**Background**

Makers of small robot arms drive their joints with NEMA 17 steppers and small servo motors that have the same face. These motors turn too fast and push too weakly for a joint. We need a single-ratio reducer that sits between the motor and the joint. Customers fit their own motor with hand tools.

**Goals**

- Ratio 5:1, 7 N m rated and 14 N m peak at the output, with up to 3,000 rpm at the input.
- The output carries 180 N radially at the middle of the key, and 120 N axially either way.
- Backlash under 30 arcmin; efficiency at least 95 % at rated torque.
- 20,000 hours at rated speed and radial load, greased for life.
- Works cost under 40 euros at 10,000 units a year.

**Constraints**

- At most 48 mm from the output mounting face to the motor face, and nothing outside the motor's 42.3 mm square.
- Mass under 270 g without the motor.
- Dry indoor use from -10 to +80 °C.
- Motor side: four M3 threads on a 31 mm square, a 22 mm boss 2 mm high, and a 5 mm shaft, round or flatted, 20 to 24.5 mm long.
- Joint side: a bore for a 25 mm pilot 2 mm high, and four M4 screws on a 35 mm circle that enter 5 to 6 mm. The hub takes an 8 h7 shaft standing 22 mm out, with a 3 x 3 x 14 key centred 13 mm from the mounting face and an M3 end screw.
- We are a mid-sized drive maker with general machining, gear cutting, grinding, presswork and assembly. Suppliers nearby offer castings, forgings, mouldings, sintered parts, sheet metal, heat treatment, plating and catalogue parts.

**Design reasoning**

**Getting 5:1 inside a 42.3 mm square**

One planetary stage gives 5:1 if the ring has four times the sun's teeth. Three planets space evenly only if sun and ring teeth add up to a multiple of three, and the planets need a whole number of teeth, so the sun has 12, 18 or 24. The sun must also take a 5 mm motor shaft, which calls for a pitch diameter near 9 mm. Twelve teeth of module 0.75 would be undercut, and 24 would need an odd module. I take 18 teeth of module 0.5, with planets of 27 and a ring of 72. The ring's root circle is 37.25 mm, so it fits a 42 mm round body.

At 7 N m each planet pin carries 7 / (3 × 0.01125) = 207 N and each mesh half of that. At peak the mesh load is 207 N, and sun and planet flanks see about 475 × √(207 / (8 × 9) × 5/3) = 1,040 MPa over an 8 mm face. That needs a carburised surface, so both are 16MnCr5, hobbed and hardened. I leave the flanks unground: the cost aim asks for it, though the backlash limit may not allow it. The hollow ring flanks see only about half that stress, so toughened 42CrMo4, good for about 700 MPa, will do, cut after heat treatment so that the thin ring stays round.

A separate gear ring in a light body would need two walls in the 2.4 mm between tooth root and outside. I cut the teeth straight into the steel tube instead. At 10,000 a year a broach is worth buying. The tube's end seats are 37.5 mm, just over the root circle, so the broach passes them without touching.

Plain planet bores are tempting for cost. With friction of 0.1 they would lose 0.1 × 207 N × 3 mm × 3 = 0.19 N m at 1,600 rpm, or 31 W of the 440 W output. That is 7 %, more than the whole allowance. Each planet therefore runs on a 6 x 9 x 8 needle cage.

The pins are bought 6 x 13 hardened rollers, pressed 0.025 mm tight into a 4.8 mm carrier plate. The fit grips with about 320 MPa, against 230 MPa of prying at peak. In plainly reamed holes the loosest pin would grip with an estimated 220. So the holes are honed within ±0.003 mm, and the rollers are ordered at most 0.002 mm under size. No pin is then less than 0.025 - 0.003 - 0.002 = 0.020 mm tight, which grips with 320 × 20 / 25 = 256 MPa. A second plate behind the planets would stiffen them, but it costs another precise piece and more length. I estimate that the overhung pins tilt 0.44 mrad at rated torque, some 4 µm over the face. The teeth may need crowning for it, which must be worked out.

The carrier is one piece with the output shaft. Turned from 34 mm bar, a 47 g part would start at about 315 g, so it is forged in 42CrMo4, toughened and then machined. At peak the 8 mm shaft sees 14,000 / 100 = 140 MPa in torsion before the keyway's effect.

**A side load on a very short bearing pair**

The joint's 25 mm pilot limits the front bearing. A 10 x 22 x 6 bearing leaves 1.5 mm of wall, and nothing larger fits. I use two 6900-ZZ C3 bearings on either side of a 5.1 mm land in the output flange. They are set back to back, because their contact lines then spread outwards. At a contact angle of about 17° the effective span grows from 11.1 to 16 mm.

With 180 N at the key, the front bearing carries 180 × 29.5 / 16 = 332 N. With a rating of 2.7 kN its life is (2,700 / 332)³, about 540 million turns. A 1.1 mm land would leave 12 mm of span, 383 N and only some 350 million. Spending the last 1 mm of spare length on span would bring this to some 580 million, still short of the 720 million that 20,000 hours at 600 rpm ask for. So the front bearing must also go 2 mm out into the pilot: 180 × 29.5 / 18 = 295 N gives some 770 million. The shaft's shoulder and circlip then stand 2 mm further out, and the buyer must confirm that the joint has room.

The long land also steadies the carrier. The mesh lies 10 mm behind the rear contact point, so play in the bearings moves it (0.5 + 10 / 16) / (0.5 + 10 / 12) = 0.84 times as far as on 12 mm of span.

End play would let the carrier tip and jam the gears, so a turned spacer between the inner rings is chosen from 4.9 to 5.1 mm in steps of 0.02 to give a light preload. A shim and a circlip close the stack. This costs gauging time, but saves a threaded nut and very tight widths.

**A pinion that the customer's motor carries**

An input shaft with two bearings of its own, each 5 mm wide, would bring the body to 57 mm. I clamp the sun directly on the motor shaft and let the motor's bearings carry it. Set screws would mark a round shaft and push the sun off centre. A slit sleeve under a separate clamp ring grips round and flatted shafts alike, with the flat in line with the slits.

Its M3 screw at 2 N m pulls with 3.9 kN. Levered about the ring's hinge this squeezes the shaft with 3.9 × 13.8 / 8 = 6.7 kN, which holds 2 × 0.12 × 6,700 × 0.0025 = 4 N m, less what it takes to close ring and sleeve. Peak input is 14 / 5 = 2.8 N m, or 2.9 with losses.

The sun's bore has a floor that stops on the shaft's end, so the customer measures nothing. Its teeth are 13 mm long, and on longer shafts its nose runs into a pocket in the carrier. With a 20 mm shaft 6 mm of full-height tooth still meshes; from 22 mm on, all 8 mm do.

**Closing the case**

Long bolts cannot pass through a 2.4 mm wall, and the corners belong to the motor screws. Each flange therefore has a 37.47 mm spigot in the tube, held by four radial countersunk M3 screws. At peak each front screw passes about 14 / (4 × 0.0187) = 187 N.

Both flanges are aluminium; in steel they would add over 100 g and break the mass limit. The output flange is round and needs true bearing seats, so it is turned from 6061-T6. The motor flange has a square plate, a hollow for the clamp and bosses for the screws. That shape suits a die casting in A380, and the volume pays for the die. Its spigot and motor recess are turned in one holding.

The bearings' shields, close spigots and the motor's face are to keep the grease in. There is no shaft seal; should the shields leak, the bearings need seals. The reducer has no cables; the motor's leads stay outside.

For assembly, the pins, the inner bearing and the spacer go on the shaft, and this rotor enters the output flange from behind. The front bearing, shim and circlip follow. Then come the tube, grease, planets, a thrust washer and the motor flange. The customer clamps the sun on the motor and slides the reducer over it. Taking off the motor gives access to the clamp again; nothing else needs service.

**Against the brief**

The front bearing's move out into the pilot is not in the model below, and it holds up the release.

- Ratio: met, 1 + 72/18 = 5.
- Torque of 7 N m: met in the pins, with 256 MPa of grip against 115 of prying, and in the shaft, where notch factors of 3 and 2 at the keyway give √((3 × 27)² + 3 × (2 × 70)²) = 256 MPa against a fatigue strength near 450. Not shown in the teeth: the sun's flanks see up to 850 MPa of about 1,500, but the pins' tilt and the tooth roots are still to be worked out. Peak of 14 N m: to be tested for the clamp's grip and for the pins, whose loosest fit grips with 256 MPa against 230 of prying. On a 20 mm motor shaft the sun's flanks then see 1,200 MPa, as only 6 mm of tooth meshes. The key presses on the hub with 3,500 / (11 × 1) = 320 MPa, which asks for a steel hub, and the buyer has yet to agree to one.
- Input speed of 3,000 rpm: to be tested for heat.
- Radial 180 N and axial 120 N: met for the bearings' strength, as 332 N compares with a static rating of about 1.27 kN. With the axial load, 0.6 × 332 + 0.5 × 120 = 259 N is less. Smooth running under the radial load is to be tested: I estimate that it moves the carrier 0.024 × 0.84 = 0.020 mm, and the mesh goes tight at 0.048.
- Backlash: to be tested. The sizes give (0.07 + 0.01) / 11.25, or 24 arcmin, but hardening moves unground teeth. The 6 arcmin left must be shown to cover their tolerances, or the flanks ground.
- Efficiency: to be tested; I expect losses near 3 %.
- Life: missed at full side load and speed, about 15,000 hours. It reaches 20,000 near 450 rpm, or at 600 rpm with about 160 N. Moving the front bearing out gives 21,000 at full load, but only if the contact angle is close to the estimated 17°, which must be checked on bearings with the least clearance, and if the preload, left out here, costs under 1,000 hours. Gears, needles and lifetime grease are to be tested.
- Length: met, 11 + 26 + 5 + 5 = 47 mm of 48.
- Outline: met at nominal size, 42.3 mm at the plate and about 42 mm elsewhere. The plate has no margin, so each of its sides is cast at 21.15 mm from the axis, 0 / -0.3.
- Mass: met, under 265 g of the 270: 246 of parts, 3 of motor screws and at most some 14 of grease.
- Temperature: missed by estimate at 80 °C with the loosest bearing seats; otherwise to be tested, also at -10 °C, under full radial load. At 80 °C the aluminium bearing seats open by about 0.015 mm against the steel rings. I estimate that 180 N would then move the carrier 0.044 mm on 12 mm of span, and moves it 0.044 × 0.84 = 0.037 mm on this one. With 0.04 mm of play in each mesh the teeth would go tight at 0.03 mm and load the motor's shaft from the side. They are thinned to give 0.07 mm, so that the mesh goes tight only at 0.03 × 0.08 / 0.05 = 0.048 mm. The loosest seats, 0.012 mm over size, add 0.012 × 1.125 = 0.014 mm, more than the 0.011 mm left. They must be bored tighter before release, and the loosest then tested.
- Motor and joint faces: the motor face is met; the joint face is met only if the buyer confirms the edge and hub named below and, with the front bearing moved out, the room. The motor screws lie partly behind the tube's edge and need a ball-end key, and the joint's bore needs a broken edge to clear the 0.3 mm fillet at the pilot's root. The hub has to start beyond the shaft's 10 mm shoulder, which stands 2.5 mm out now and 4.5 later. The buyer has yet to confirm edge and hub.
- Cost at 10,000 a year: not costed, which must be done before release. Unground teeth, ring teeth in the tube, the casting, the forging and the missing input bearings serve it.

design.py (build123d, millimetres) builds the pieces and their assembly, and ends with product, the parts list, where each made piece names the folder of its shop programs. Its other words: bodies: what moves as one, the first standing still; joins: how the copies of a body hold; joints: a tree, each at 0 in the pose drawn; flexible: thin and springy; couples: gears, screws, belts and cables; order: each copy with the way it comes from, and how far; show: about six seconds of the product at work; stands: false if it is held, hung or bolted down; mounted: what a wall, door or bench holds; hosted: borne by the machine named in part_of; planet: wheels on a carrier; part_of: the larger machine; carries: the load of its use; yearly: how many are made in a year; spec: the ratings, loads, sizes and flows of such a product; tools: tool points with their payload; tolerances: datums, sizes and fits that matter, by piece.

FILE: design.py
"""Planetary reducer for a robot joint: one stage, 5:1, 7 N m rated, NEMA 17 input."""
from math import acos, cos, pi, radians, sin, tan

from build123d import *


# Each piece turns about its own Z, which points from the output to the motor.
# Sizes named _AT are stations on that axis, measured from the output mounting face.

# Case
BODY_D = 42.0
FLANGE_L = 11.0
HOUSING_L = 26.0
NECK_L = 5.0
PLATE_T = 5.0
SEAT_D = 37.5  # H7, just outside the ring's root circle
SEAT_L = 6.4
SPIGOT_D = SEAT_D - 0.03  # finish-turned within 0.012
SPIGOT_L = 5.8
LEAD = 0.4  # lead-in chamfer of seats and spigots
EDGE = 0.3  # broken edges
HOUSING_EDGE = 0.1
HOUSING_AT = FLANGE_L
NECK_AT = HOUSING_AT + HOUSING_L
MOTOR_FACE_AT = NECK_AT + NECK_L + PLATE_T

# Threads: diameter, pitch
M3 = (3.0, 0.5)
M4 = (4.0, 0.7)
DRILL_POINT = 118.0

# Case screws DIN 7991 M3 x 6, two rows
SCREW_COUNT = 4
SCREW_INSET = 3.5  # from each end of the ring housing
SCREW_L = 6.0
SCREW_HEAD_D = 5.7
SCREW_HEAD_RIM = 0.1
SCREW_HEAD_L = SCREW_HEAD_RIM + (SCREW_HEAD_D - M3[0]) / 2
SCREW_SOCKET = 2.0
SCREW_SOCKET_DEPTH = 1.1
SCREW_SOCKET_CONE_D = 1.8
SCREW_SOCKET_CONE_L = 0.4
SCREW_HOLE_D = 3.2
SCREW_SINK_D = 6.2
SCREW_TOP_R = BODY_D / 2 - (SCREW_SINK_D - SCREW_HEAD_D) / 2 + SCREW_HEAD_RIM
SCREW_TAP_DEPTH = 4.8
SCREW_DRILL_DEPTH = 5.7

# Output face: pilot 25 h7, four M4 on a 35 circle
PILOT_D = 25.0
PILOT_L = 2.0
PILOT_FILLET = 0.3
MOUNT_PCD = 35.0
MOUNT_COUNT = 4
MOUNT_MOUTH_D = 4.6
MOUNT_TAP_DEPTH = 7.1  # a bottoming tap leaves a full thread 6 deep
MOUNT_DRILL_DEPTH = 8.2  # flat-bottomed, 4.8 short of the case screws' threads

# Output bearings: two 6900-ZZ with C3 clearance, 10 x 22 x 6, back to back on a land, with no end play
BEARING_BORE = 10.0
BEARING_D = 22.0
BEARING_W = 6.0
BEARING_EDGE = 0.3
INNER_RING_D = 13.8
SHIELD_BORE = 14.4
SHIELD_D = 19.2
SHIELD_SINK = 0.3
SHIELD_SEAM = 0.3  # groove where a shield's rim is crimped in
BEARING_SEAT_D = BEARING_D
BEARING_SEAT_FIT = [-0.009, 0.012]  # J7: the standing outer rings are a push fit and slide up to the land
SPACER_T = 5.0  # sets the bearings' span; chosen from 4.9 to 5.1 in steps of 0.02 for a light preload; only the middle one is made
BEARING_SET = 0.1  # the land is wider than the spacer by the pair's axial clearance
LAND_D = 20.0
LAND_L = SPACER_T + BEARING_SET
OUTER_RINGS_AT = (0, BEARING_W + LAND_L)
INNER_BEARING_AT = BEARING_W + SPACER_T
SPACER_D = 13.2
SPACER_BORE = BEARING_BORE + 0.1
SHIM_D = 13.2
SHIM_T = 0.3  # chosen from 0.2 to 0.7 to fill the gap behind the circlip within 0.02; only this one is made

# Circlip 10 x 1 as fitted, with the narrow back of GB/T 894.1, in a groove to DIN 471
CLIP_T = 1.0
CLIP_GROOVE_D = 9.6
CLIP_GROOVE_W = 1.1
CLIP_D = 12.0
CLIP_OFFSET = 0.3
CLIP_LUG_R = 8.1
CLIP_LUG_W = 3.4
CLIP_GAP = 1.2
CLIP_EYE_D = 1.6
CLIP_EYE_R = 6.5
CLIP_EYE_ANGLE = 20.0
CLIP_AT = -SHIM_T - CLIP_T

# Output shaft 8 h7, with a key to DIN 6885 A, 3 x 3 x 14, and an M3 end thread
SHAFT_D = 8.0
SHAFT_OUT = 22.0
SHAFT_TIP_R = 0.6
SHOULDER_OUT = 2.5
SHOULDER_FILLET = 0.4
SHOULDER_EDGE_R = 0.4
JOURNAL_D = BEARING_BORE + 0.005  # k5
JOURNAL_FILLET = 0.2  # clears the inner ring's edge
END_MOUTH_D = 4.0
END_TAP_DEPTH = 8.0
END_DRILL_DEPTH = 10.0
KEY_W = 3.0
KEY_L = 14.0
KEY_EDGE = 0.2
KEYWAY_W = KEY_W - 0.02  # P9
KEYWAY_L = 15.0
KEYWAY_DEPTH = 1.8
KEYWAY_INSET = 1.5
KEY_AT = -SHAFT_OUT + KEYWAY_INSET + KEYWAY_L / 2
KEYWAY_FLOOR = SHAFT_D / 2 - KEYWAY_DEPTH

# Gearing: spur teeth, ratio 1 + 72 / 18 = 5; backlash at the output 24 arcmin, 21 from the meshes and 3 from the needles
MODULE = 0.5
PRESSURE_ANGLE = 20.0
SUN_TEETH = 18
PLANET_TEETH = 27
RING_TEETH = SUN_TEETH + 2 * PLANET_TEETH
PLANET_COUNT = 3
RATIO = 1 + RING_TEETH / SUN_TEETH
ORBIT_R = MODULE * (SUN_TEETH + PLANET_TEETH) / 2
DEDENDUM = 1.25 * MODULE
THINNING = 0.035  # off each tooth, half of a mesh's backlash; keeps the mesh free when the bearing seats open at 80 °C
TOOTH_EDGE = 0.2
ROOT_ROUND = 0.2  # height of the rounded root, half of it in an internal gear
OVERRUN = 0.05  # of a tooth form past its blank
RING_BORE = MODULE * (RING_TEETH - 1.6)  # short tips clear the planets' root fillets

# Carrier, forged in one piece with the output shaft
CARRIER_AT = INNER_BEARING_AT + BEARING_W
CARRIER_D = 34.0
CARRIER_T = 4.8
CARRIER_BOSS_D = 13.0
CARRIER_BOSS_L = 0.3
CARRIER_END_AT = CARRIER_AT + CARRIER_BOSS_L + CARRIER_T
POCKET_D = 11.0  # drilled room for the sun's nose
POCKET_DEPTH = 2.7
CENTRE_D = 3.0  # centre hole for grinding
CENTRE_AT = CARRIER_END_AT - POCKET_DEPTH - (POCKET_D - CENTRE_D) / 2 / tan(radians(DRILL_POINT / 2))

# Planets, on needle cages K 6 x 9 x 8 and rollers 6 x 13 as pins
PIN_D = 6.0
PIN_L = 13.0
PIN_HOLE_D = PIN_D - 0.025  # grips with 320 MPa; the pin pries with 115 at rated torque and 230 at peak
PIN_HOLE_FIT = [-0.003, 0.003]  # honed, so that the loosest pin is still 0.020 tight and grips with 256 MPa
CAGE_D = 9.0  # H6 in the planet
CAGE_W = 7.6  # 8 -0.2 / -0.55
CAGE_T = 1.0
NEEDLE_COUNT = 10
NEEDLE_L = 5.8
NEEDLE_PLAY = 0.01  # a planet's whole travel across its pin
PLANET_W = 8.0
PLANET_FLOAT = 0.15  # each side
WASHER_D = 11.5
WASHER_BORE = PIN_D + 0.1
WASHER_T = 0.3
THRUST_D = SEAT_D - 0.2
THRUST_BORE = 13.0
THRUST_T = 0.5
PIN_AT = CARRIER_AT + CARRIER_BOSS_L
PLANET_AT = CARRIER_END_AT + WASHER_T + PLANET_FLOAT
THRUST_AT = NECK_AT - SPIGOT_L - THRUST_T  # loose between the spigot and the ends of the ring's teeth

# Sun, for the 5 mm shaft of a NEMA 17 motor, round or flatted. It is pushed on until the shaft's end stops it;
# the teeth are long enough to mesh, and nothing rubs, on any shaft from 20 to 24.5 long
MOTOR_SHAFT_L = 24.0  # from the motor's face, for the sun's place as drawn
SUN_BORE = 5.0  # H7
SUN_STOP_Z = 4.0  # floor of the bore
SUN_RELIEF_D = 5.2  # run-out for the grinding wheel
SUN_RELIEF_W = 1.3
SUN_VENT_D = 3.0
SUN_NOSE_D = 7.0  # a 45 degree cone from below the roots points the teeth and leads them between the planets
SUN_W = 13.0
SUN_FILLET = 0.3
SUN_SLIT_W = 0.8
SUN_SLIT_L = 7.5
SUN_AT = MOTOR_FACE_AT - MOTOR_SHAFT_L - SUN_STOP_Z

# Clamp ring: it butts on the sun's teeth and squeezes the slit sleeve onto the motor's shaft.
# Its ISO 4762 M3 x 8 is tightened to 2 N m, with both slits and the shaft's flat in line
CLAMP_D = 18.0
CLAMP_BORE = 7.0  # H7
CLAMP_W = 8.0
CLAMP_SLIT_W = 1.0
CLAMP_HINGE_T = 2.0  # the slit runs on into the far wall and leaves this, so that the ring closes easily
CLAMP_SCREW_X = 5.8  # the head swings within 21, and passes the motor recess
CLAMP_SEAT_Y = 3.0
CLAMP_CBORE_D = 6.0
CLAMP_HOLE_D = 3.4
CLAMP_SCREW_L = 8.0
CLAMP_SCREW_HEAD_D = 5.5
CLAMP_SCREW_SOCKET = 2.5
SLEEVE_D = CLAMP_BORE - 0.02
SLEEVE_NECK_D = 6.7  # keeps the ring off the sleeve's stiff root
SLEEVE_NECK_L = 3.0
SLEEVE_RAMP_L = 0.5
SUN_L = SUN_W + CLAMP_W

# Motor face, NEMA 17: four M3 on a 31 square, recess 22 H7
PLATE_W = 42.3  # each side is cast 0 / -0.3 from the axis
PLATE_CORNER = 4.0
PLATE_CORNER_R = 2.0
PLATE_EDGE_R = 0.3
NECK_D = 41.9
NECK_FILLET = 0.8
DRAFT = 1.5
MOTOR_HOLE_PITCH = 31.0
MOTOR_HOLE_D = 3.2
MOTOR_CBORE_D = 6.0
MOTOR_CBORE_DEPTH = 3.3  # lets an M3 x 5 or x 6 in under the ring housing, for a ball-end key
RECESS_D = 22.0
WEB_T = 3.0
ROOM_D = 32.5  # cored room round the clamp ring
ROOM_DRAFT = 3.0
ROOM_FILLET = 1.5
BOSS_R = 4.5  # bosses behind the case screws
BOSS_REACH_R = 14.5
CAST_STOCK = 0.5  # on the faces that are turned

OUTPUT_ANGLE = 8.0
CLIP_ANGLE = 107.0
AXIS_HEIGHT = PLATE_W / 2
ON_Z = (Align.CENTER, Align.CENTER, Align.MIN)


def polar(r, angle):
    return r * cos(angle), r * sin(angle)


def tip_d(teeth):
    return MODULE * (teeth + 2)


def rim(part, d, z):
    """The circular edge of diameter d about Z, at height z."""
    return [e for e in part.edges().filter_by(GeomType.CIRCLE)
            if abs(2 * e.radius - d) < 1e-3 and (e.arc_center - Vector(0, 0, z)).length < 1e-3]


def tooth_form(teeth, thinning, internal=False):
    """One pitch of an involute outline, as (radius, angle): a flank from foot to top, the crest and the root.
    An internal gear's space has the form of a tooth. Both forms run a little past the blank."""
    pitch_r = MODULE * teeth / 2
    base_r = pitch_r * cos(radians(PRESSURE_ANGLE))
    width = pi * MODULE / 2 + (thinning if internal else -thinning)
    if internal:
        foot, crest = pitch_r - MODULE, pitch_r + DEDENDUM
        root, top = foot - OVERRUN, crest - ROOT_ROUND / 2
    else:
        root, top = pitch_r - DEDENDUM, pitch_r + MODULE + OVERRUN
        foot, crest = root + ROOT_ROUND, top + OVERRUN

    def involute(r):
        pressure = acos(min(base_r / r, 1))
        return tan(pressure) - pressure

    radii = [foot + (top - foot) * i / 5 for i in range(6)]
    flank = [(r, width / (2 * pitch_r) + involute(pitch_r) - involute(r)) for r in radii]
    return flank, (crest, 0), (root, pi / teeth)


def gear_outline(teeth, thinning, internal=False):
    """The toothed outline, with a tooth (or an internal gear's space) on +X."""
    flank, (crest, _), (root, half_pitch) = tooth_form(teeth, thinning, internal)
    with BuildSketch() as outline:
        with BuildLine():
            for k in range(teeth):
                mid = 2 * half_pitch * k
                rising = [polar(r, mid - a) for r, a in flank]
                falling = [polar(r, mid + a) for r, a in reversed(flank)]
                next_foot = polar(flank[0][0], mid + 2 * half_pitch - flank[0][1])
                Spline(*rising)
                ThreePointArc(rising[-1], polar(crest, mid), falling[0])
                Spline(*falling)
                ThreePointArc(falling[-1], polar(root, mid + half_pitch), next_foot)
        make_face()
    return outline.sketch


def tooth_spaces(teeth, thinning):
    """What the hob takes from a blank."""
    outline = gear_outline(teeth, thinning)
    with BuildSketch() as spaces:
        Circle(tip_d(teeth) / 2 + MODULE)
        add(outline, mode=Mode.SUBTRACT)
    return spaces.sketch


def tapped_hole(thread, tap_depth, drill_depth, mouth_d=None, flat=False):
    """A blind tapped hole, from z = 0 into +Z, with its tap drill and countersink."""
    d, pitch = thread
    core_r = (d - pitch) / 2
    point = 0 if flat else core_r / tan(radians(DRILL_POINT / 2))
    mouth = [(mouth_d / 2, 0), (d / 2, (mouth_d - d) / 2)] if mouth_d else [(d / 2, 0)]
    with BuildPart() as hole:
        with BuildSketch(Plane.XZ):
            Polygon((0, drill_depth + point), (0, 0), *mouth, (d / 2, tap_depth), (core_r, tap_depth),
                    (core_r, drill_depth), align=None)
        revolve(axis=Axis.Z)
    return hole.part


def radial(r, z, angles):
    """Places at radius r and height z whose Z points away from the axis."""
    return [Rot(0, 0, a) * Pos(r, 0, z) * Rot(0, 90, 0) for a in angles]


SCREW_ANGLES = [360 * k / SCREW_COUNT for k in range(SCREW_COUNT)]
PLANET_ANGLES = [360 * k / PLANET_COUNT for k in range(PLANET_COUNT)]
FLIP = Rot(180, 0, 0)


def make_output_flange():
    """Origin on the mounting face."""
    end, land_end = FLANGE_L + SPIGOT_L, BEARING_W + LAND_L
    mount_hole = tapped_hole(M4, MOUNT_TAP_DEPTH, MOUNT_DRILL_DEPTH, MOUNT_MOUTH_D, flat=True)
    screw_hole = tapped_hole(M3, SCREW_TAP_DEPTH, SCREW_DRILL_DEPTH)
    with BuildPart() as flange:
        with BuildSketch(Plane.XZ):
            Polygon((BEARING_SEAT_D / 2, -PILOT_L), (PILOT_D / 2, -PILOT_L), (PILOT_D / 2, 0), (BODY_D / 2, 0),
                    (BODY_D / 2, FLANGE_L), (SPIGOT_D / 2, FLANGE_L), (SPIGOT_D / 2, end), (BEARING_SEAT_D / 2, end),
                    (BEARING_SEAT_D / 2, land_end), (LAND_D / 2, land_end),
                    (LAND_D / 2, BEARING_W), (BEARING_SEAT_D / 2, BEARING_W), align=None)
        revolve(axis=Axis.Z)
        chamfer(rim(flange, PILOT_D, -PILOT_L) + rim(flange, BODY_D, 0), EDGE)
        chamfer(rim(flange, BEARING_SEAT_D, -PILOT_L) + rim(flange, BEARING_SEAT_D, end) + rim(flange, SPIGOT_D, end), LEAD)
        chamfer(rim(flange, BODY_D, FLANGE_L), HOUSING_EDGE)
        fillet(rim(flange, PILOT_D, 0), PILOT_FILLET)
        with PolarLocations(MOUNT_PCD / 2, MOUNT_COUNT):
            add(mount_hole, mode=Mode.SUBTRACT)
        with Locations(*[at * FLIP for at in radial(SPIGOT_D / 2, FLANGE_L + SCREW_INSET, SCREW_ANGLES)]):
            add(screw_hole, mode=Mode.SUBTRACT)
    return flange.part


def make_ring_housing():
    """Origin at the output end; both ends are alike."""
    teeth = gear_outline(RING_TEETH, THINNING, internal=True)
    with BuildPart() as housing:
        with BuildSketch(Plane.XZ):
            Polygon((SEAT_D / 2, 0), (BODY_D / 2, 0), (BODY_D / 2, HOUSING_L), (SEAT_D / 2, HOUSING_L),
                    (SEAT_D / 2, HOUSING_L - SEAT_L), (RING_BORE / 2, HOUSING_L - SEAT_L),
                    (RING_BORE / 2, SEAT_L), (SEAT_D / 2, SEAT_L), align=None)
        revolve(axis=Axis.Z)
        for end, shoulder in ((0, SEAT_L), (HOUSING_L, HOUSING_L - SEAT_L)):
            chamfer(rim(housing, SEAT_D, end), LEAD)
            chamfer(rim(housing, BODY_D, end), HOUSING_EDGE)
            chamfer(rim(housing, RING_BORE, shoulder), TOOTH_EDGE)
        for row in (SCREW_INSET, HOUSING_L - SCREW_INSET):
            with Locations(*radial(BODY_D / 2, row, SCREW_ANGLES)):
                CounterSinkHole(SCREW_HOLE_D / 2, SCREW_SINK_D / 2, depth=BODY_D - SEAT_D, counter_sink_angle=90)
        extrude(teeth, amount=HOUSING_L, mode=Mode.SUBTRACT)
    return housing.part


def cored_room(mouth, floor):
    """The hollow of the motor flange, with a boss behind each case screw."""
    with BuildPart() as room:
        with BuildSketch(Plane.XY.offset(mouth)) as outline:
            Circle(ROOM_D / 2)
            with PolarLocations(BOSS_REACH_R + BOSS_R, SCREW_COUNT):
                Circle(BOSS_R, mode=Mode.SUBTRACT)
            fillet(outline.vertices(), 2 * ROOM_FILLET)
        extrude(amount=floor - mouth)
        draft(room.faces().filter_by(GeomType.CYLINDER), Plane.XY.offset(mouth), ROOM_DRAFT)
        fillet(room.edges().group_by(Axis.Z)[-1], ROOM_FILLET)
    return room.part


def motor_flange_casting():
    """The die casting, with stock on spigot, shoulder, recess and motor face. Origin where the ring housing ends."""
    face = NECK_L + PLATE_T
    slope, room_slope = tan(radians(DRAFT)), tan(radians(ROOM_DRAFT))
    front, back = -SPIGOT_L - CAST_STOCK, face + CAST_STOCK
    spigot_r, recess_r = SPIGOT_D / 2 + CAST_STOCK, RECESS_D / 2 - CAST_STOCK
    room = cored_room(front, face - WEB_T)
    with BuildPart() as casting:
        with BuildSketch(Plane.XZ) as section:
            Polygon((0, front), (spigot_r, front), (spigot_r + SPIGOT_L * slope, -CAST_STOCK),
                    (NECK_D / 2 - (NECK_L + CAST_STOCK) * slope, -CAST_STOCK), (NECK_D / 2, NECK_L),
                    (PLATE_W, NECK_L), (PLATE_W, back), (0, back), align=None)
            corners = section.vertices()
            fillet([corners.sort_by_distance((NECK_D / 2, NECK_L))[0], corners.sort_by_distance((spigot_r, -CAST_STOCK))[0]], NECK_FILLET)
        revolve(axis=Axis.Z)
        with BuildSketch(Plane.XY.offset(back)) as plate:
            Rectangle(PLATE_W + 2 * CAST_STOCK * slope, PLATE_W + 2 * CAST_STOCK * slope)
            chamfer(plate.vertices(), PLATE_CORNER)
            fillet(plate.vertices(), PLATE_CORNER_R)
        extrude(amount=back - front + 1, dir=(0, 0, -1), taper=DRAFT, mode=Mode.INTERSECT)
        corner_edges = [e for e in casting.edges() if abs(e.center().Z - NECK_L) < 1e-3 and e.center().length > BODY_D / 2 + PLATE_CORNER]
        fillet(corner_edges, PLATE_EDGE_R)  # runs on round the whole plate
        add(room, mode=Mode.SUBTRACT)
        with Locations((0, 0, face - WEB_T)):
            Cone(recess_r - (WEB_T + CAST_STOCK) * room_slope, recess_r, WEB_T + CAST_STOCK, align=ON_Z, mode=Mode.SUBTRACT)
    return casting.part


def make_motor_flange():
    face = NECK_L + PLATE_T
    casting = motor_flange_casting()
    with BuildPart() as flange:
        add(casting)
        with BuildSketch(Plane.XZ):  # what the lathe leaves
            Polygon((RECESS_D / 2, -SPIGOT_L), (SPIGOT_D / 2, -SPIGOT_L), (SPIGOT_D / 2, 0), (PLATE_W, 0),
                    (PLATE_W, face), (RECESS_D / 2, face), align=None)
        revolve(axis=Axis.Z, mode=Mode.INTERSECT)
        chamfer(rim(flange, SPIGOT_D, -SPIGOT_L) + rim(flange, RECESS_D, face), LEAD)
        with BuildSketch():  # the counterbores scallop the neck
            with GridLocations(MOTOR_HOLE_PITCH, MOTOR_HOLE_PITCH, 2, 2):
                Circle(MOTOR_CBORE_D / 2)
        extrude(amount=NECK_L + MOTOR_CBORE_DEPTH, mode=Mode.SUBTRACT)
        with GridLocations(MOTOR_HOLE_PITCH, MOTOR_HOLE_PITCH, 2, 2):
            Cylinder(MOTOR_HOLE_D / 2, face, align=ON_Z, mode=Mode.SUBTRACT)
        with Locations(*radial(RECESS_D / 2, -SCREW_INSET, SCREW_ANGLES)):
            Cylinder(M3[0] / 2, (BODY_D - RECESS_D) / 2, align=ON_Z, mode=Mode.SUBTRACT)
    return flange.part


def make_output_shaft():
    """Shaft and carrier. Origin in the plane of the mounting face; the keyway opens to +X."""
    end_hole = tapped_hole(M3, END_TAP_DEPTH, END_DRILL_DEPTH, END_MOUTH_D)
    with BuildPart() as shaft:
        with BuildSketch(Plane.XZ):
            Polygon((0, -SHAFT_OUT), (SHAFT_D / 2, -SHAFT_OUT), (SHAFT_D / 2, -SHOULDER_OUT), (JOURNAL_D / 2, -SHOULDER_OUT),
                    (JOURNAL_D / 2, CARRIER_AT), (CARRIER_BOSS_D / 2, CARRIER_AT), (CARRIER_BOSS_D / 2, PIN_AT),
                    (CARRIER_D / 2, PIN_AT), (CARRIER_D / 2, CARRIER_END_AT), (POCKET_D / 2, CARRIER_END_AT),
                    (POCKET_D / 2, CARRIER_END_AT - POCKET_DEPTH), (CENTRE_D / 2, CENTRE_AT), (0, CENTRE_AT - CENTRE_D / 2), align=None)
            with Locations((CLIP_GROOVE_D / 2, CLIP_AT)):
                Rectangle(CLIP_T, CLIP_GROOVE_W, align=Align.MIN, mode=Mode.SUBTRACT)
        revolve(axis=Axis.Z)
        fillet(rim(shaft, SHAFT_D, -SHAFT_OUT), SHAFT_TIP_R)
        fillet(rim(shaft, SHAFT_D, -SHOULDER_OUT), SHOULDER_FILLET)
        fillet(rim(shaft, JOURNAL_D, -SHOULDER_OUT), SHOULDER_EDGE_R)
        fillet(rim(shaft, JOURNAL_D, CARRIER_AT), JOURNAL_FILLET)
        chamfer(rim(shaft, CARRIER_D, PIN_AT) + rim(shaft, CARRIER_D, CARRIER_END_AT) + rim(shaft, POCKET_D, CARRIER_END_AT), EDGE)
        with Locations((0, 0, -SHAFT_OUT)):
            add(end_hole, mode=Mode.SUBTRACT)
        with BuildSketch(Plane.YZ.offset(KEYWAY_FLOOR)):
            with Locations((0, KEY_AT)):
                SlotOverall(KEYWAY_L, KEYWAY_W, rotation=90)
        extrude(amount=KEYWAY_DEPTH, mode=Mode.SUBTRACT)
        with Locations((0, 0, CARRIER_END_AT)):
            with PolarLocations(ORBIT_R, PLANET_COUNT):
                CounterSinkHole(PIN_HOLE_D / 2, PIN_HOLE_D / 2 + EDGE, depth=CARRIER_END_AT - CARRIER_AT, counter_sink_angle=90)
    return shaft.part


def make_planet():
    spaces = tooth_spaces(PLANET_TEETH, THINNING)
    with BuildPart() as planet:
        Cylinder(tip_d(PLANET_TEETH) / 2, PLANET_W, align=ON_Z)
        Hole(CAGE_D / 2)
        for z in (0, PLANET_W):
            chamfer(rim(planet, tip_d(PLANET_TEETH), z), TOOTH_EDGE)
            chamfer(rim(planet, CAGE_D, z), EDGE)
        extrude(spaces, amount=PLANET_W, mode=Mode.SUBTRACT)
    return planet.part


def make_sun():
    """Origin at the nose; the slit lies along X."""
    tip, relief_end, neck_end = tip_d(SUN_TEETH), SUN_STOP_Z + SUN_RELIEF_W, SUN_W + SLEEVE_NECK_L
    spaces = tooth_spaces(SUN_TEETH, THINNING)
    with BuildPart() as sun:
        with BuildSketch(Plane.XZ):
            Polygon((SUN_VENT_D / 2, 0), (tip / 2, 0), (tip / 2, SUN_W), (SLEEVE_NECK_D / 2, SUN_W),
                    (SLEEVE_NECK_D / 2, neck_end - SLEEVE_RAMP_L), (SLEEVE_D / 2, neck_end), (SLEEVE_D / 2, SUN_L),
                    (SUN_BORE / 2, SUN_L), (SUN_BORE / 2, relief_end), (SUN_RELIEF_D / 2, relief_end),
                    (SUN_RELIEF_D / 2, SUN_STOP_Z), (SUN_VENT_D / 2, SUN_STOP_Z), align=None)
        revolve(axis=Axis.Z)
        chamfer(rim(sun, tip, 0), (tip - SUN_NOSE_D) / 2)
        chamfer(rim(sun, tip, SUN_W) + rim(sun, SLEEVE_D, SUN_L), TOOTH_EDGE)
        chamfer(rim(sun, SUN_BORE, SUN_L), EDGE)
        fillet(rim(sun, SLEEVE_NECK_D, SUN_W), SUN_FILLET)
        with Locations((0, 0, SUN_L - SUN_SLIT_L)):
            Box(tip, SUN_SLIT_W, SUN_SLIT_L, align=ON_Z, mode=Mode.SUBTRACT)
        extrude(spaces, amount=SUN_W, mode=Mode.SUBTRACT)
    return sun.part


CLAMP_SEAT = Pos(CLAMP_SCREW_X, CLAMP_SEAT_Y, CLAMP_W / 2) * Rot(-90, 0, 0)  # under the screw's head, which is on the +Y side


def make_clamp_ring():
    """The slit opens to +X."""
    with BuildPart() as ring:
        Cylinder(CLAMP_D / 2, CLAMP_W, align=ON_Z)
        Hole(CLAMP_BORE / 2)
        for z in (0, CLAMP_W):
            chamfer(rim(ring, CLAMP_D, z), EDGE)
            chamfer(rim(ring, CLAMP_BORE, z), LEAD)
        with Locations(CLAMP_SEAT):
            Cylinder(CLAMP_CBORE_D / 2, CLAMP_D / 2, align=ON_Z, mode=Mode.SUBTRACT)
            Hole(CLAMP_HOLE_D / 2, depth=CLAMP_SEAT_Y)
            Hole(M3[0] / 2)
        with Locations((CLAMP_HINGE_T - CLAMP_D / 2, 0, 0)):
            Box(CLAMP_D, CLAMP_SLIT_W, CLAMP_W, align=(Align.MIN, Align.CENTER, Align.MIN), mode=Mode.SUBTRACT)
    return ring.part


def flat_ring(d, bore, thickness):
    with BuildPart() as ring:
        with BuildSketch():
            Circle(d / 2)
            Circle(bore / 2, mode=Mode.SUBTRACT)
        extrude(amount=thickness)
    return ring.part


def make_thrust_washer():
    return flat_ring(THRUST_D, THRUST_BORE, THRUST_T)


def make_planet_washer():
    return flat_ring(WASHER_D, WASHER_BORE, WASHER_T)


def make_bearing_spacer():
    return flat_ring(SPACER_D, SPACER_BORE, SPACER_T)


def make_shim():
    return flat_ring(SHIM_D, SPACER_BORE, SHIM_T)


# Standard parts

def make_bearing_outer():
    """Outer ring with its two shields."""
    with BuildPart() as ring:
        Cylinder(BEARING_D / 2, BEARING_W, align=ON_Z)
        chamfer(ring.edges().filter_by(GeomType.CIRCLE), BEARING_EDGE)
        with Locations((0, 0, 0), (0, 0, BEARING_W)):
            Cylinder(SHIELD_D / 2, 2 * SHIELD_SINK, mode=Mode.SUBTRACT)
        with BuildSketch(Plane.XY.offset(SHIELD_SINK), Plane.XY.offset(BEARING_W - SHIELD_SINK)):
            Circle(SHIELD_D / 2)
            Circle(SHIELD_D / 2 - SHIELD_SEAM, mode=Mode.SUBTRACT)
        extrude(amount=SHIELD_SEAM, both=True, mode=Mode.SUBTRACT)
        Hole(SHIELD_BORE / 2)
    return ring.part


def make_bearing_inner():
    with BuildPart() as ring:
        Cylinder(INNER_RING_D / 2, BEARING_W, align=ON_Z)
        Hole(BEARING_BORE / 2)
        chamfer(rim(ring, BEARING_BORE, 0) + rim(ring, BEARING_BORE, BEARING_W), BEARING_EDGE)
    return ring.part


def make_needle_cage():
    """Origin in the middle."""
    pitch_r = (CAGE_D + PIN_D) / 4
    with BuildPart() as cage:
        Cylinder(pitch_r + CAGE_T / 2, CAGE_W)
        Hole(pitch_r - CAGE_T / 2)
        with PolarLocations(pitch_r, NEEDLE_COUNT):
            Cylinder((CAGE_D - PIN_D - NEEDLE_PLAY) / 4, NEEDLE_L)
    return cage.part


def make_planet_pin():
    with BuildPart() as pin:
        Cylinder(PIN_D / 2, PIN_L, align=ON_Z)
        chamfer(pin.edges().filter_by(GeomType.CIRCLE), EDGE)
    return pin.part


def make_key():
    with BuildPart() as key:
        with BuildSketch(Plane.YZ):
            SlotOverall(KEY_L, KEY_W, rotation=90)
        extrude(amount=KEY_W)
        chamfer(key.edges().group_by(Axis.X)[0] + key.edges().group_by(Axis.X)[-1], KEY_EDGE)
    return key.part


def make_circlip():
    """The gap opens to +X."""
    with BuildPart() as clip:
        with BuildSketch():
            with Locations((CLIP_LUG_R / 2, 0)):
                Rectangle(CLIP_LUG_R, CLIP_GAP + 2 * CLIP_LUG_W)
            Circle(CLIP_LUG_R, mode=Mode.INTERSECT)
            with Locations((-CLIP_OFFSET, 0)):
                Circle(CLIP_D / 2)
            Circle(CLIP_GROOVE_D / 2, mode=Mode.SUBTRACT)
            with Locations((CLIP_LUG_R, 0)):
                Rectangle(2 * CLIP_LUG_R, CLIP_GAP, mode=Mode.SUBTRACT)
            with Locations(*[polar(CLIP_EYE_R, radians(side * CLIP_EYE_ANGLE)) for side in (1, -1)]):
                Circle(CLIP_EYE_D / 2, mode=Mode.SUBTRACT)
        extrude(amount=CLIP_T)
    return clip.part


def make_case_screw():
    r = M3[0] / 2
    with BuildPart() as screw:
        with BuildSketch(Plane.XZ):
            Polygon((0, 0), (0, -SCREW_L), (r, -SCREW_L), (r, -SCREW_HEAD_L), (SCREW_HEAD_D / 2, -SCREW_HEAD_RIM),
                    (SCREW_HEAD_D / 2, 0), align=None)
        revolve(axis=Axis.Z)
        chamfer(rim(screw, 2 * r, -SCREW_L), EDGE)
        with BuildSketch():
            RegularPolygon(SCREW_SOCKET / 2, 6, major_radius=False, rotation=30)
        extrude(amount=-SCREW_SOCKET_DEPTH, mode=Mode.SUBTRACT)
        with Locations((0, 0, -SCREW_SOCKET_DEPTH - SCREW_SOCKET_CONE_L)):
            Cone(0, SCREW_SOCKET_CONE_D / 2, SCREW_SOCKET_CONE_L, align=ON_Z, mode=Mode.SUBTRACT)
    return screw.part


def make_clamp_screw():
    head_l = M3[0]
    with BuildPart() as screw:
        Cylinder(CLAMP_SCREW_HEAD_D / 2, head_l, align=ON_Z)
        with Locations((0, 0, -CLAMP_SCREW_L)):
            Cylinder(M3[0] / 2, CLAMP_SCREW_L, align=ON_Z)
        chamfer(rim(screw, CLAMP_SCREW_HEAD_D, head_l) + rim(screw, M3[0], -CLAMP_SCREW_L), EDGE)
        with BuildSketch(Plane.XY.offset(head_l)):
            RegularPolygon(CLAMP_SCREW_SOCKET / 2, 6, major_radius=False)
        extrude(amount=-head_l / 2, mode=Mode.SUBTRACT)
    return screw.part


# The axis lies along +x; angles count from the near side, downward.
AXIS = Plane((0, 0, AXIS_HEIGHT), x_dir=(0, -1, 0), z_dir=(1, 0, 0)).location
PLANET_SPIN = -RING_TEETH / PLANET_TEETH  # turns of a planet on its pin for one of the output
SUN_PLACE = AXIS * Pos(0, 0, SUN_AT) * Rot(0, 0, RATIO * OUTPUT_ANGLE)
CLAMP_PLACE = SUN_PLACE * Pos(0, 0, SUN_W)  # its slit in line with the sleeve's


def on_axis(station, angle=0.0):
    return AXIS * Pos(0, 0, station) * Rot(0, 0, angle)


def on_pins(station, spin=0.0):
    return [on_axis(station, OUTPUT_ANGLE + a) * Pos(ORBIT_R, 0, 0) * Rot(0, 0, spin) for a in PLANET_ANGLES]


if __name__ == "__main__":
    outer, inner, screw = make_bearing_outer(), make_bearing_inner(), make_case_screw()
    pin, washer, cage, planet = make_planet_pin(), make_planet_washer(), make_needle_cage(), make_planet()
    assembly = Compound(children=[
        on_axis(0) * make_output_flange(),  # Output flange-1
        on_axis(HOUSING_AT) * make_ring_housing(),  # Ring housing-1
        on_axis(NECK_AT) * make_motor_flange(),  # Motor flange-1
        on_axis(THRUST_AT) * make_thrust_washer(),  # Thrust washer-1
        *[AXIS * at * screw for row in (HOUSING_AT + SCREW_INSET, NECK_AT - SCREW_INSET) for at in radial(SCREW_TOP_R, row, SCREW_ANGLES)],  # Case screw
        *[on_axis(station) * outer for station in OUTER_RINGS_AT],  # Bearing outer ring
        *[on_axis(station) * inner for station in (0, INNER_BEARING_AT)],  # Bearing inner ring
        on_axis(0, OUTPUT_ANGLE) * make_output_shaft(),  # Output shaft-1
        on_axis(KEY_AT, OUTPUT_ANGLE) * Pos(KEYWAY_FLOOR, 0, 0) * make_key(),  # Key-1
        on_axis(CLIP_AT, CLIP_ANGLE) * make_circlip(),  # Circlip-1
        on_axis(-SHIM_T) * make_shim(),  # Shim-1
        on_axis(BEARING_W) * make_bearing_spacer(),  # Bearing spacer-1
        *[at * pin for at in on_pins(PIN_AT)],  # Planet pin
        *[at * washer for at in on_pins(CARRIER_END_AT)],  # Planet washer
        *[at * cage for at in on_pins(PLANET_AT + PLANET_W / 2)],  # Needle cage
        *[at * planet for at in on_pins(PLANET_AT, PLANET_SPIN * OUTPUT_ANGLE)],  # Planet
        SUN_PLACE * make_sun(),  # Sun-1
        CLAMP_PLACE * make_clamp_ring(),  # Clamp ring-1
        CLAMP_PLACE * CLAMP_SEAT * make_clamp_screw(),  # Clamp screw-1
    ])


def point(place):
    return [round(v, 4) for v in place.position]


def way(place):
    """The direction of a place's Z."""
    return [round(v, 4) for v in place.z_axis.direction]


def screws_in(name, first, places):
    return [{"put": [f"{name}-{first + k}"], "from": way(at), "travel": 12} for k, at in enumerate(places)]


def each(name):
    return [f"{name}-{k}" for k in PLANETS]


PLANETS = range(1, PLANET_COUNT + 1)
ALONG, FRONT, BACK = [1, 0, 0], [-1, 0, 0], [1, 0, 0]
CASE_SCREW_PLACES = [AXIS * at for at in radial(0, 0, SCREW_ANGLES)]
RATED_NM, PEAK_NM = 7, 14
RADIAL_N, AXIAL_N = 180, 120

# Sold without a motor: it has no drive, cable or board. The sun is loose until it is clamped on the motor's shaft.
# The lifetime grease and the four motor screws that come loose with it are left out
product = {
    "name": "Planetary reducer, 5:1",
    "yearly": 10000,
    "part_of": "robot joint with a NEMA 17 motor",
    "stands": False,
    "mounted": ["Output flange-1"],
    "pieces": {
        "Output flange": {"folder": "output_flange", "material": "aluminium 6061-T6", "finish": "aluminium"},  # clear anodised
        "Ring housing": {"folder": "ring_housing", "material": "alloy steel 42CrMo4", "finish": "blackened steel"},  # toughened to 30 HRC before it is cut; its flanks bear 550 MPa at peak
        "Motor flange": {"folder": "motor_flange", "material": "aluminium A380", "finish": "cast aluminium"},  # ADC12
        "Output shaft": {"folder": "output_shaft", "material": "alloy steel 42CrMo4", "finish": "steel"},  # with the planet carrier
        "Planet": {"folder": "planet", "material": "case-hardening steel 16MnCr5", "finish": "steel"},
        "Sun": {"folder": "sun", "material": "case-hardening steel 16MnCr5", "finish": "steel"},
        "Clamp ring": {"folder": "clamp_ring", "material": "alloy steel 42CrMo4", "finish": "steel"},
        "Thrust washer": {"folder": "thrust_washer", "material": "spring steel", "finish": "steel"},
        "Planet washer": {"folder": "planet_washer", "material": "spring steel", "finish": "steel"},
        "Bearing spacer": {"folder": "bearing_spacer", "material": "steel C45", "finish": "steel"},  # turned, with ground faces
        "Shim": {"folder": "shim", "material": "spring steel", "finish": "steel"},
        "Bearing outer ring": {"bought": "BEARING 6900", "finish": "steel", "grams": 7},  # ordered as 6900-ZZ C3; balls and shields are one with this ring
        "Bearing inner ring": {"bought": "BEARING 6900", "finish": "steel", "grams": 2.5},
        "Needle cage": {"bought": "needle roller bearing, cage K6x9x8 TN", "material": "bearing steel 100Cr6", "finish": "steel",
                        "grams": 0.8},  # steel needles in a polyamide cage, as one solid
        "Planet pin": {"bought": "cylindrical bearing roller 6x13, hardened and ground, 60 HRC", "material": "bearing steel 100Cr6", "finish": "steel"},  # ordered with a diameter of 6, 0 / -0.002
        "Key": {"bought": "parallel key DIN 6885 A 3x3x14", "material": "steel C45", "finish": "steel"},
        "Circlip": {"bought": "circlip DIN 471 10x1", "material": "spring steel", "finish": "blackened steel", "flexible": True},
        "Case screw": {"bought": "countersunk socket screw DIN 7991 M3x6, class 10.9, with thread-locking patch",
                       "material": "bolt steel 23MnB4", "finish": "blackened steel",
                       "threads": [{"male": True, "d": M3[0], "pitch": M3[1], "from": [0, 0, -SCREW_HEAD_L], "to": [0, 0, -SCREW_L]}]},
        "Clamp screw": {"bought": "ISO4762 M3x8", "finish": "blackened steel"},  # class 12.9
    },
    "bodies": {
        "case": ["Output flange-1", "Ring housing-1", "Motor flange-1"],
        "output": ["Output shaft-1", "Key-1", "Circlip-1", "Shim-1", "Bearing spacer-1", "Bearing inner ring-1",
                   "Bearing inner ring-2", *each("Planet pin"), *each("Planet washer")],
        **{f"planet {k}": [f"Planet-{k}", f"Needle cage-{k}"] for k in PLANETS},
        "sun": ["Sun-1", "Clamp ring-1", "Clamp screw-1"],
    },
    "joins": [
        ["Clamp ring-1", "Sun-1", "clamp"],
        ["Key-1", "Output shaft-1", "press"],
        ["Circlip-1", "Output shaft-1", "snap"],  # opened with pliers and let into its groove
        *[[f"Planet pin-{k}", "Output shaft-1", "press"] for k in PLANETS],
        *[[f"Bearing inner ring-{k}", "Output shaft-1", "press"] for k in (1, 2)],
    ],
    "joints": [
        {"name": "input", "type": "hinge", "on": "case", "moves": "sun", "at": point(on_axis(PLANET_AT + PLANET_W / 2)), "axis": ALONG, "hosted": True},
        {"name": "output", "type": "hinge", "on": "case", "moves": "output", "at": point(on_axis(BEARING_W + SPACER_T / 2)), "axis": ALONG},
        *[{"name": f"planet {k}", "type": "hinge", "on": "output", "moves": f"planet {k}", "at": point(at), "axis": ALONG}
          for k, at in zip(PLANETS, on_pins(PLANET_AT + PLANET_W / 2))],
    ],
    "couples": [
        *[{"follows": f"planet {k}", "drive": "input", "ratio": PLANET_SPIN / RATIO, "between": [f"Planet-{k}", "Sun-1"], "planet": True} for k in PLANETS],
        {"follows": "output", "drive": "planet 1", "ratio": 1 / PLANET_SPIN, "between": ["Ring housing-1", "Planet-1"], "planet": True},
    ],
    "order": [
        {"group": "rotor", "steps": [
            {"put": ["Output shaft-1"]},
            {"put": each("Planet pin"), "from": BACK, "travel": 8},  # pressed flush, against an anvil ring
            {"put": ["Bearing outer ring-2", "Bearing inner ring-2"], "from": FRONT, "travel": 42},  # pressed by its inner ring
            {"put": ["Bearing spacer-1"], "from": FRONT, "travel": 36},  # chosen after gauging the land and both bearings
        ]},
        {"put": ["Output flange-1"]},
        {"put": ["@rotor"], "from": BACK, "travel": 42},
        {"put": ["Bearing outer ring-1", "Bearing inner ring-1"], "from": FRONT, "travel": 30},  # pressed by both rings, then by the inner one onto the spacer, with the carrier backed
        {"put": ["Shim-1"], "from": FRONT, "travel": 24},
        {"put": ["Circlip-1"], "from": FRONT, "travel": 24},
        {"put": ["Ring housing-1"], "from": BACK, "travel": 22},
        *screws_in("Case screw", 1, CASE_SCREW_PLACES),
        {"put": each("Planet washer"), "from": BACK, "travel": 18},
        {"put": each("Needle cage"), "from": BACK, "travel": 18},
        {"put": each("Planet"), "from": BACK, "travel": 18},
        {"put": ["Thrust washer-1"], "from": BACK, "travel": 10},
        {"put": ["Motor flange-1"], "from": BACK, "travel": 10},
        *screws_in("Case screw", 1 + SCREW_COUNT, CASE_SCREW_PLACES),
        {"group": "pinion", "steps": [
            {"put": ["Sun-1"]},
            {"put": ["Clamp ring-1"], "from": BACK, "travel": 10},
            *screws_in("Clamp screw", 1, [CLAMP_PLACE * CLAMP_SEAT]),
        ]},
        {"put": ["@pinion"], "from": BACK, "travel": 30},
        {"put": ["Key-1"], "from": way(on_axis(0, OUTPUT_ANGLE) * radial(0, 0, [0])[0]), "travel": 6},
    ],
    "tolerances": {
        "Output flange": {"features": [
            {"at": [BEARING_SEAT_D / 2, 0, station + BEARING_W / 2], "size": BEARING_SEAT_FIT} for station in OUTER_RINGS_AT]},
        "Output shaft": {"features": [
            {"at": [*polar(ORBIT_R + PIN_HOLE_D / 2, radians(a)), PIN_AT + CARRIER_T / 2], "size": PIN_HOLE_FIT} for a in PLANET_ANGLES]},
    },
    "show": [
        {"move": {"input": 360 * RATIO}, "seconds": 3.5, "steady": True},
        {"move": {"input": 180 * RATIO}, "seconds": 1.5},
        {"move": {"input": 0}, "seconds": 1.5},
    ],
    "tools": [{"on": "Output shaft-1", "at": point(on_axis(KEY_AT)), "payload_kg": round(RADIAL_N / 9.81)}],
    "carries": [
        {"on": ["Output shaft-1"], "newtons": RADIAL_N},
        *[{"on": ["Output shaft-1"], "newtons": AXIAL_N, "way": side} for side in (FRONT, BACK)],
    ],
    "spec": {
        "size": [SHAFT_OUT + MOTOR_FACE_AT, PLATE_W, PLATE_W],
        "grams": 246,
        "mates": [["Motor flange-1", "NEMA 17"], ["Output flange-1", "PCD 35"], ["Output shaft-1", "M3"]],
        "work": [{"drive": "input", "by": "motor", "out": "output", "travel": 360 / RATIO, "newtons": 1000 * RATED_NM}],  # the user's motor
        "loads": [{"joint": "output", "newton_metres": PEAK_NM}],
    },
}
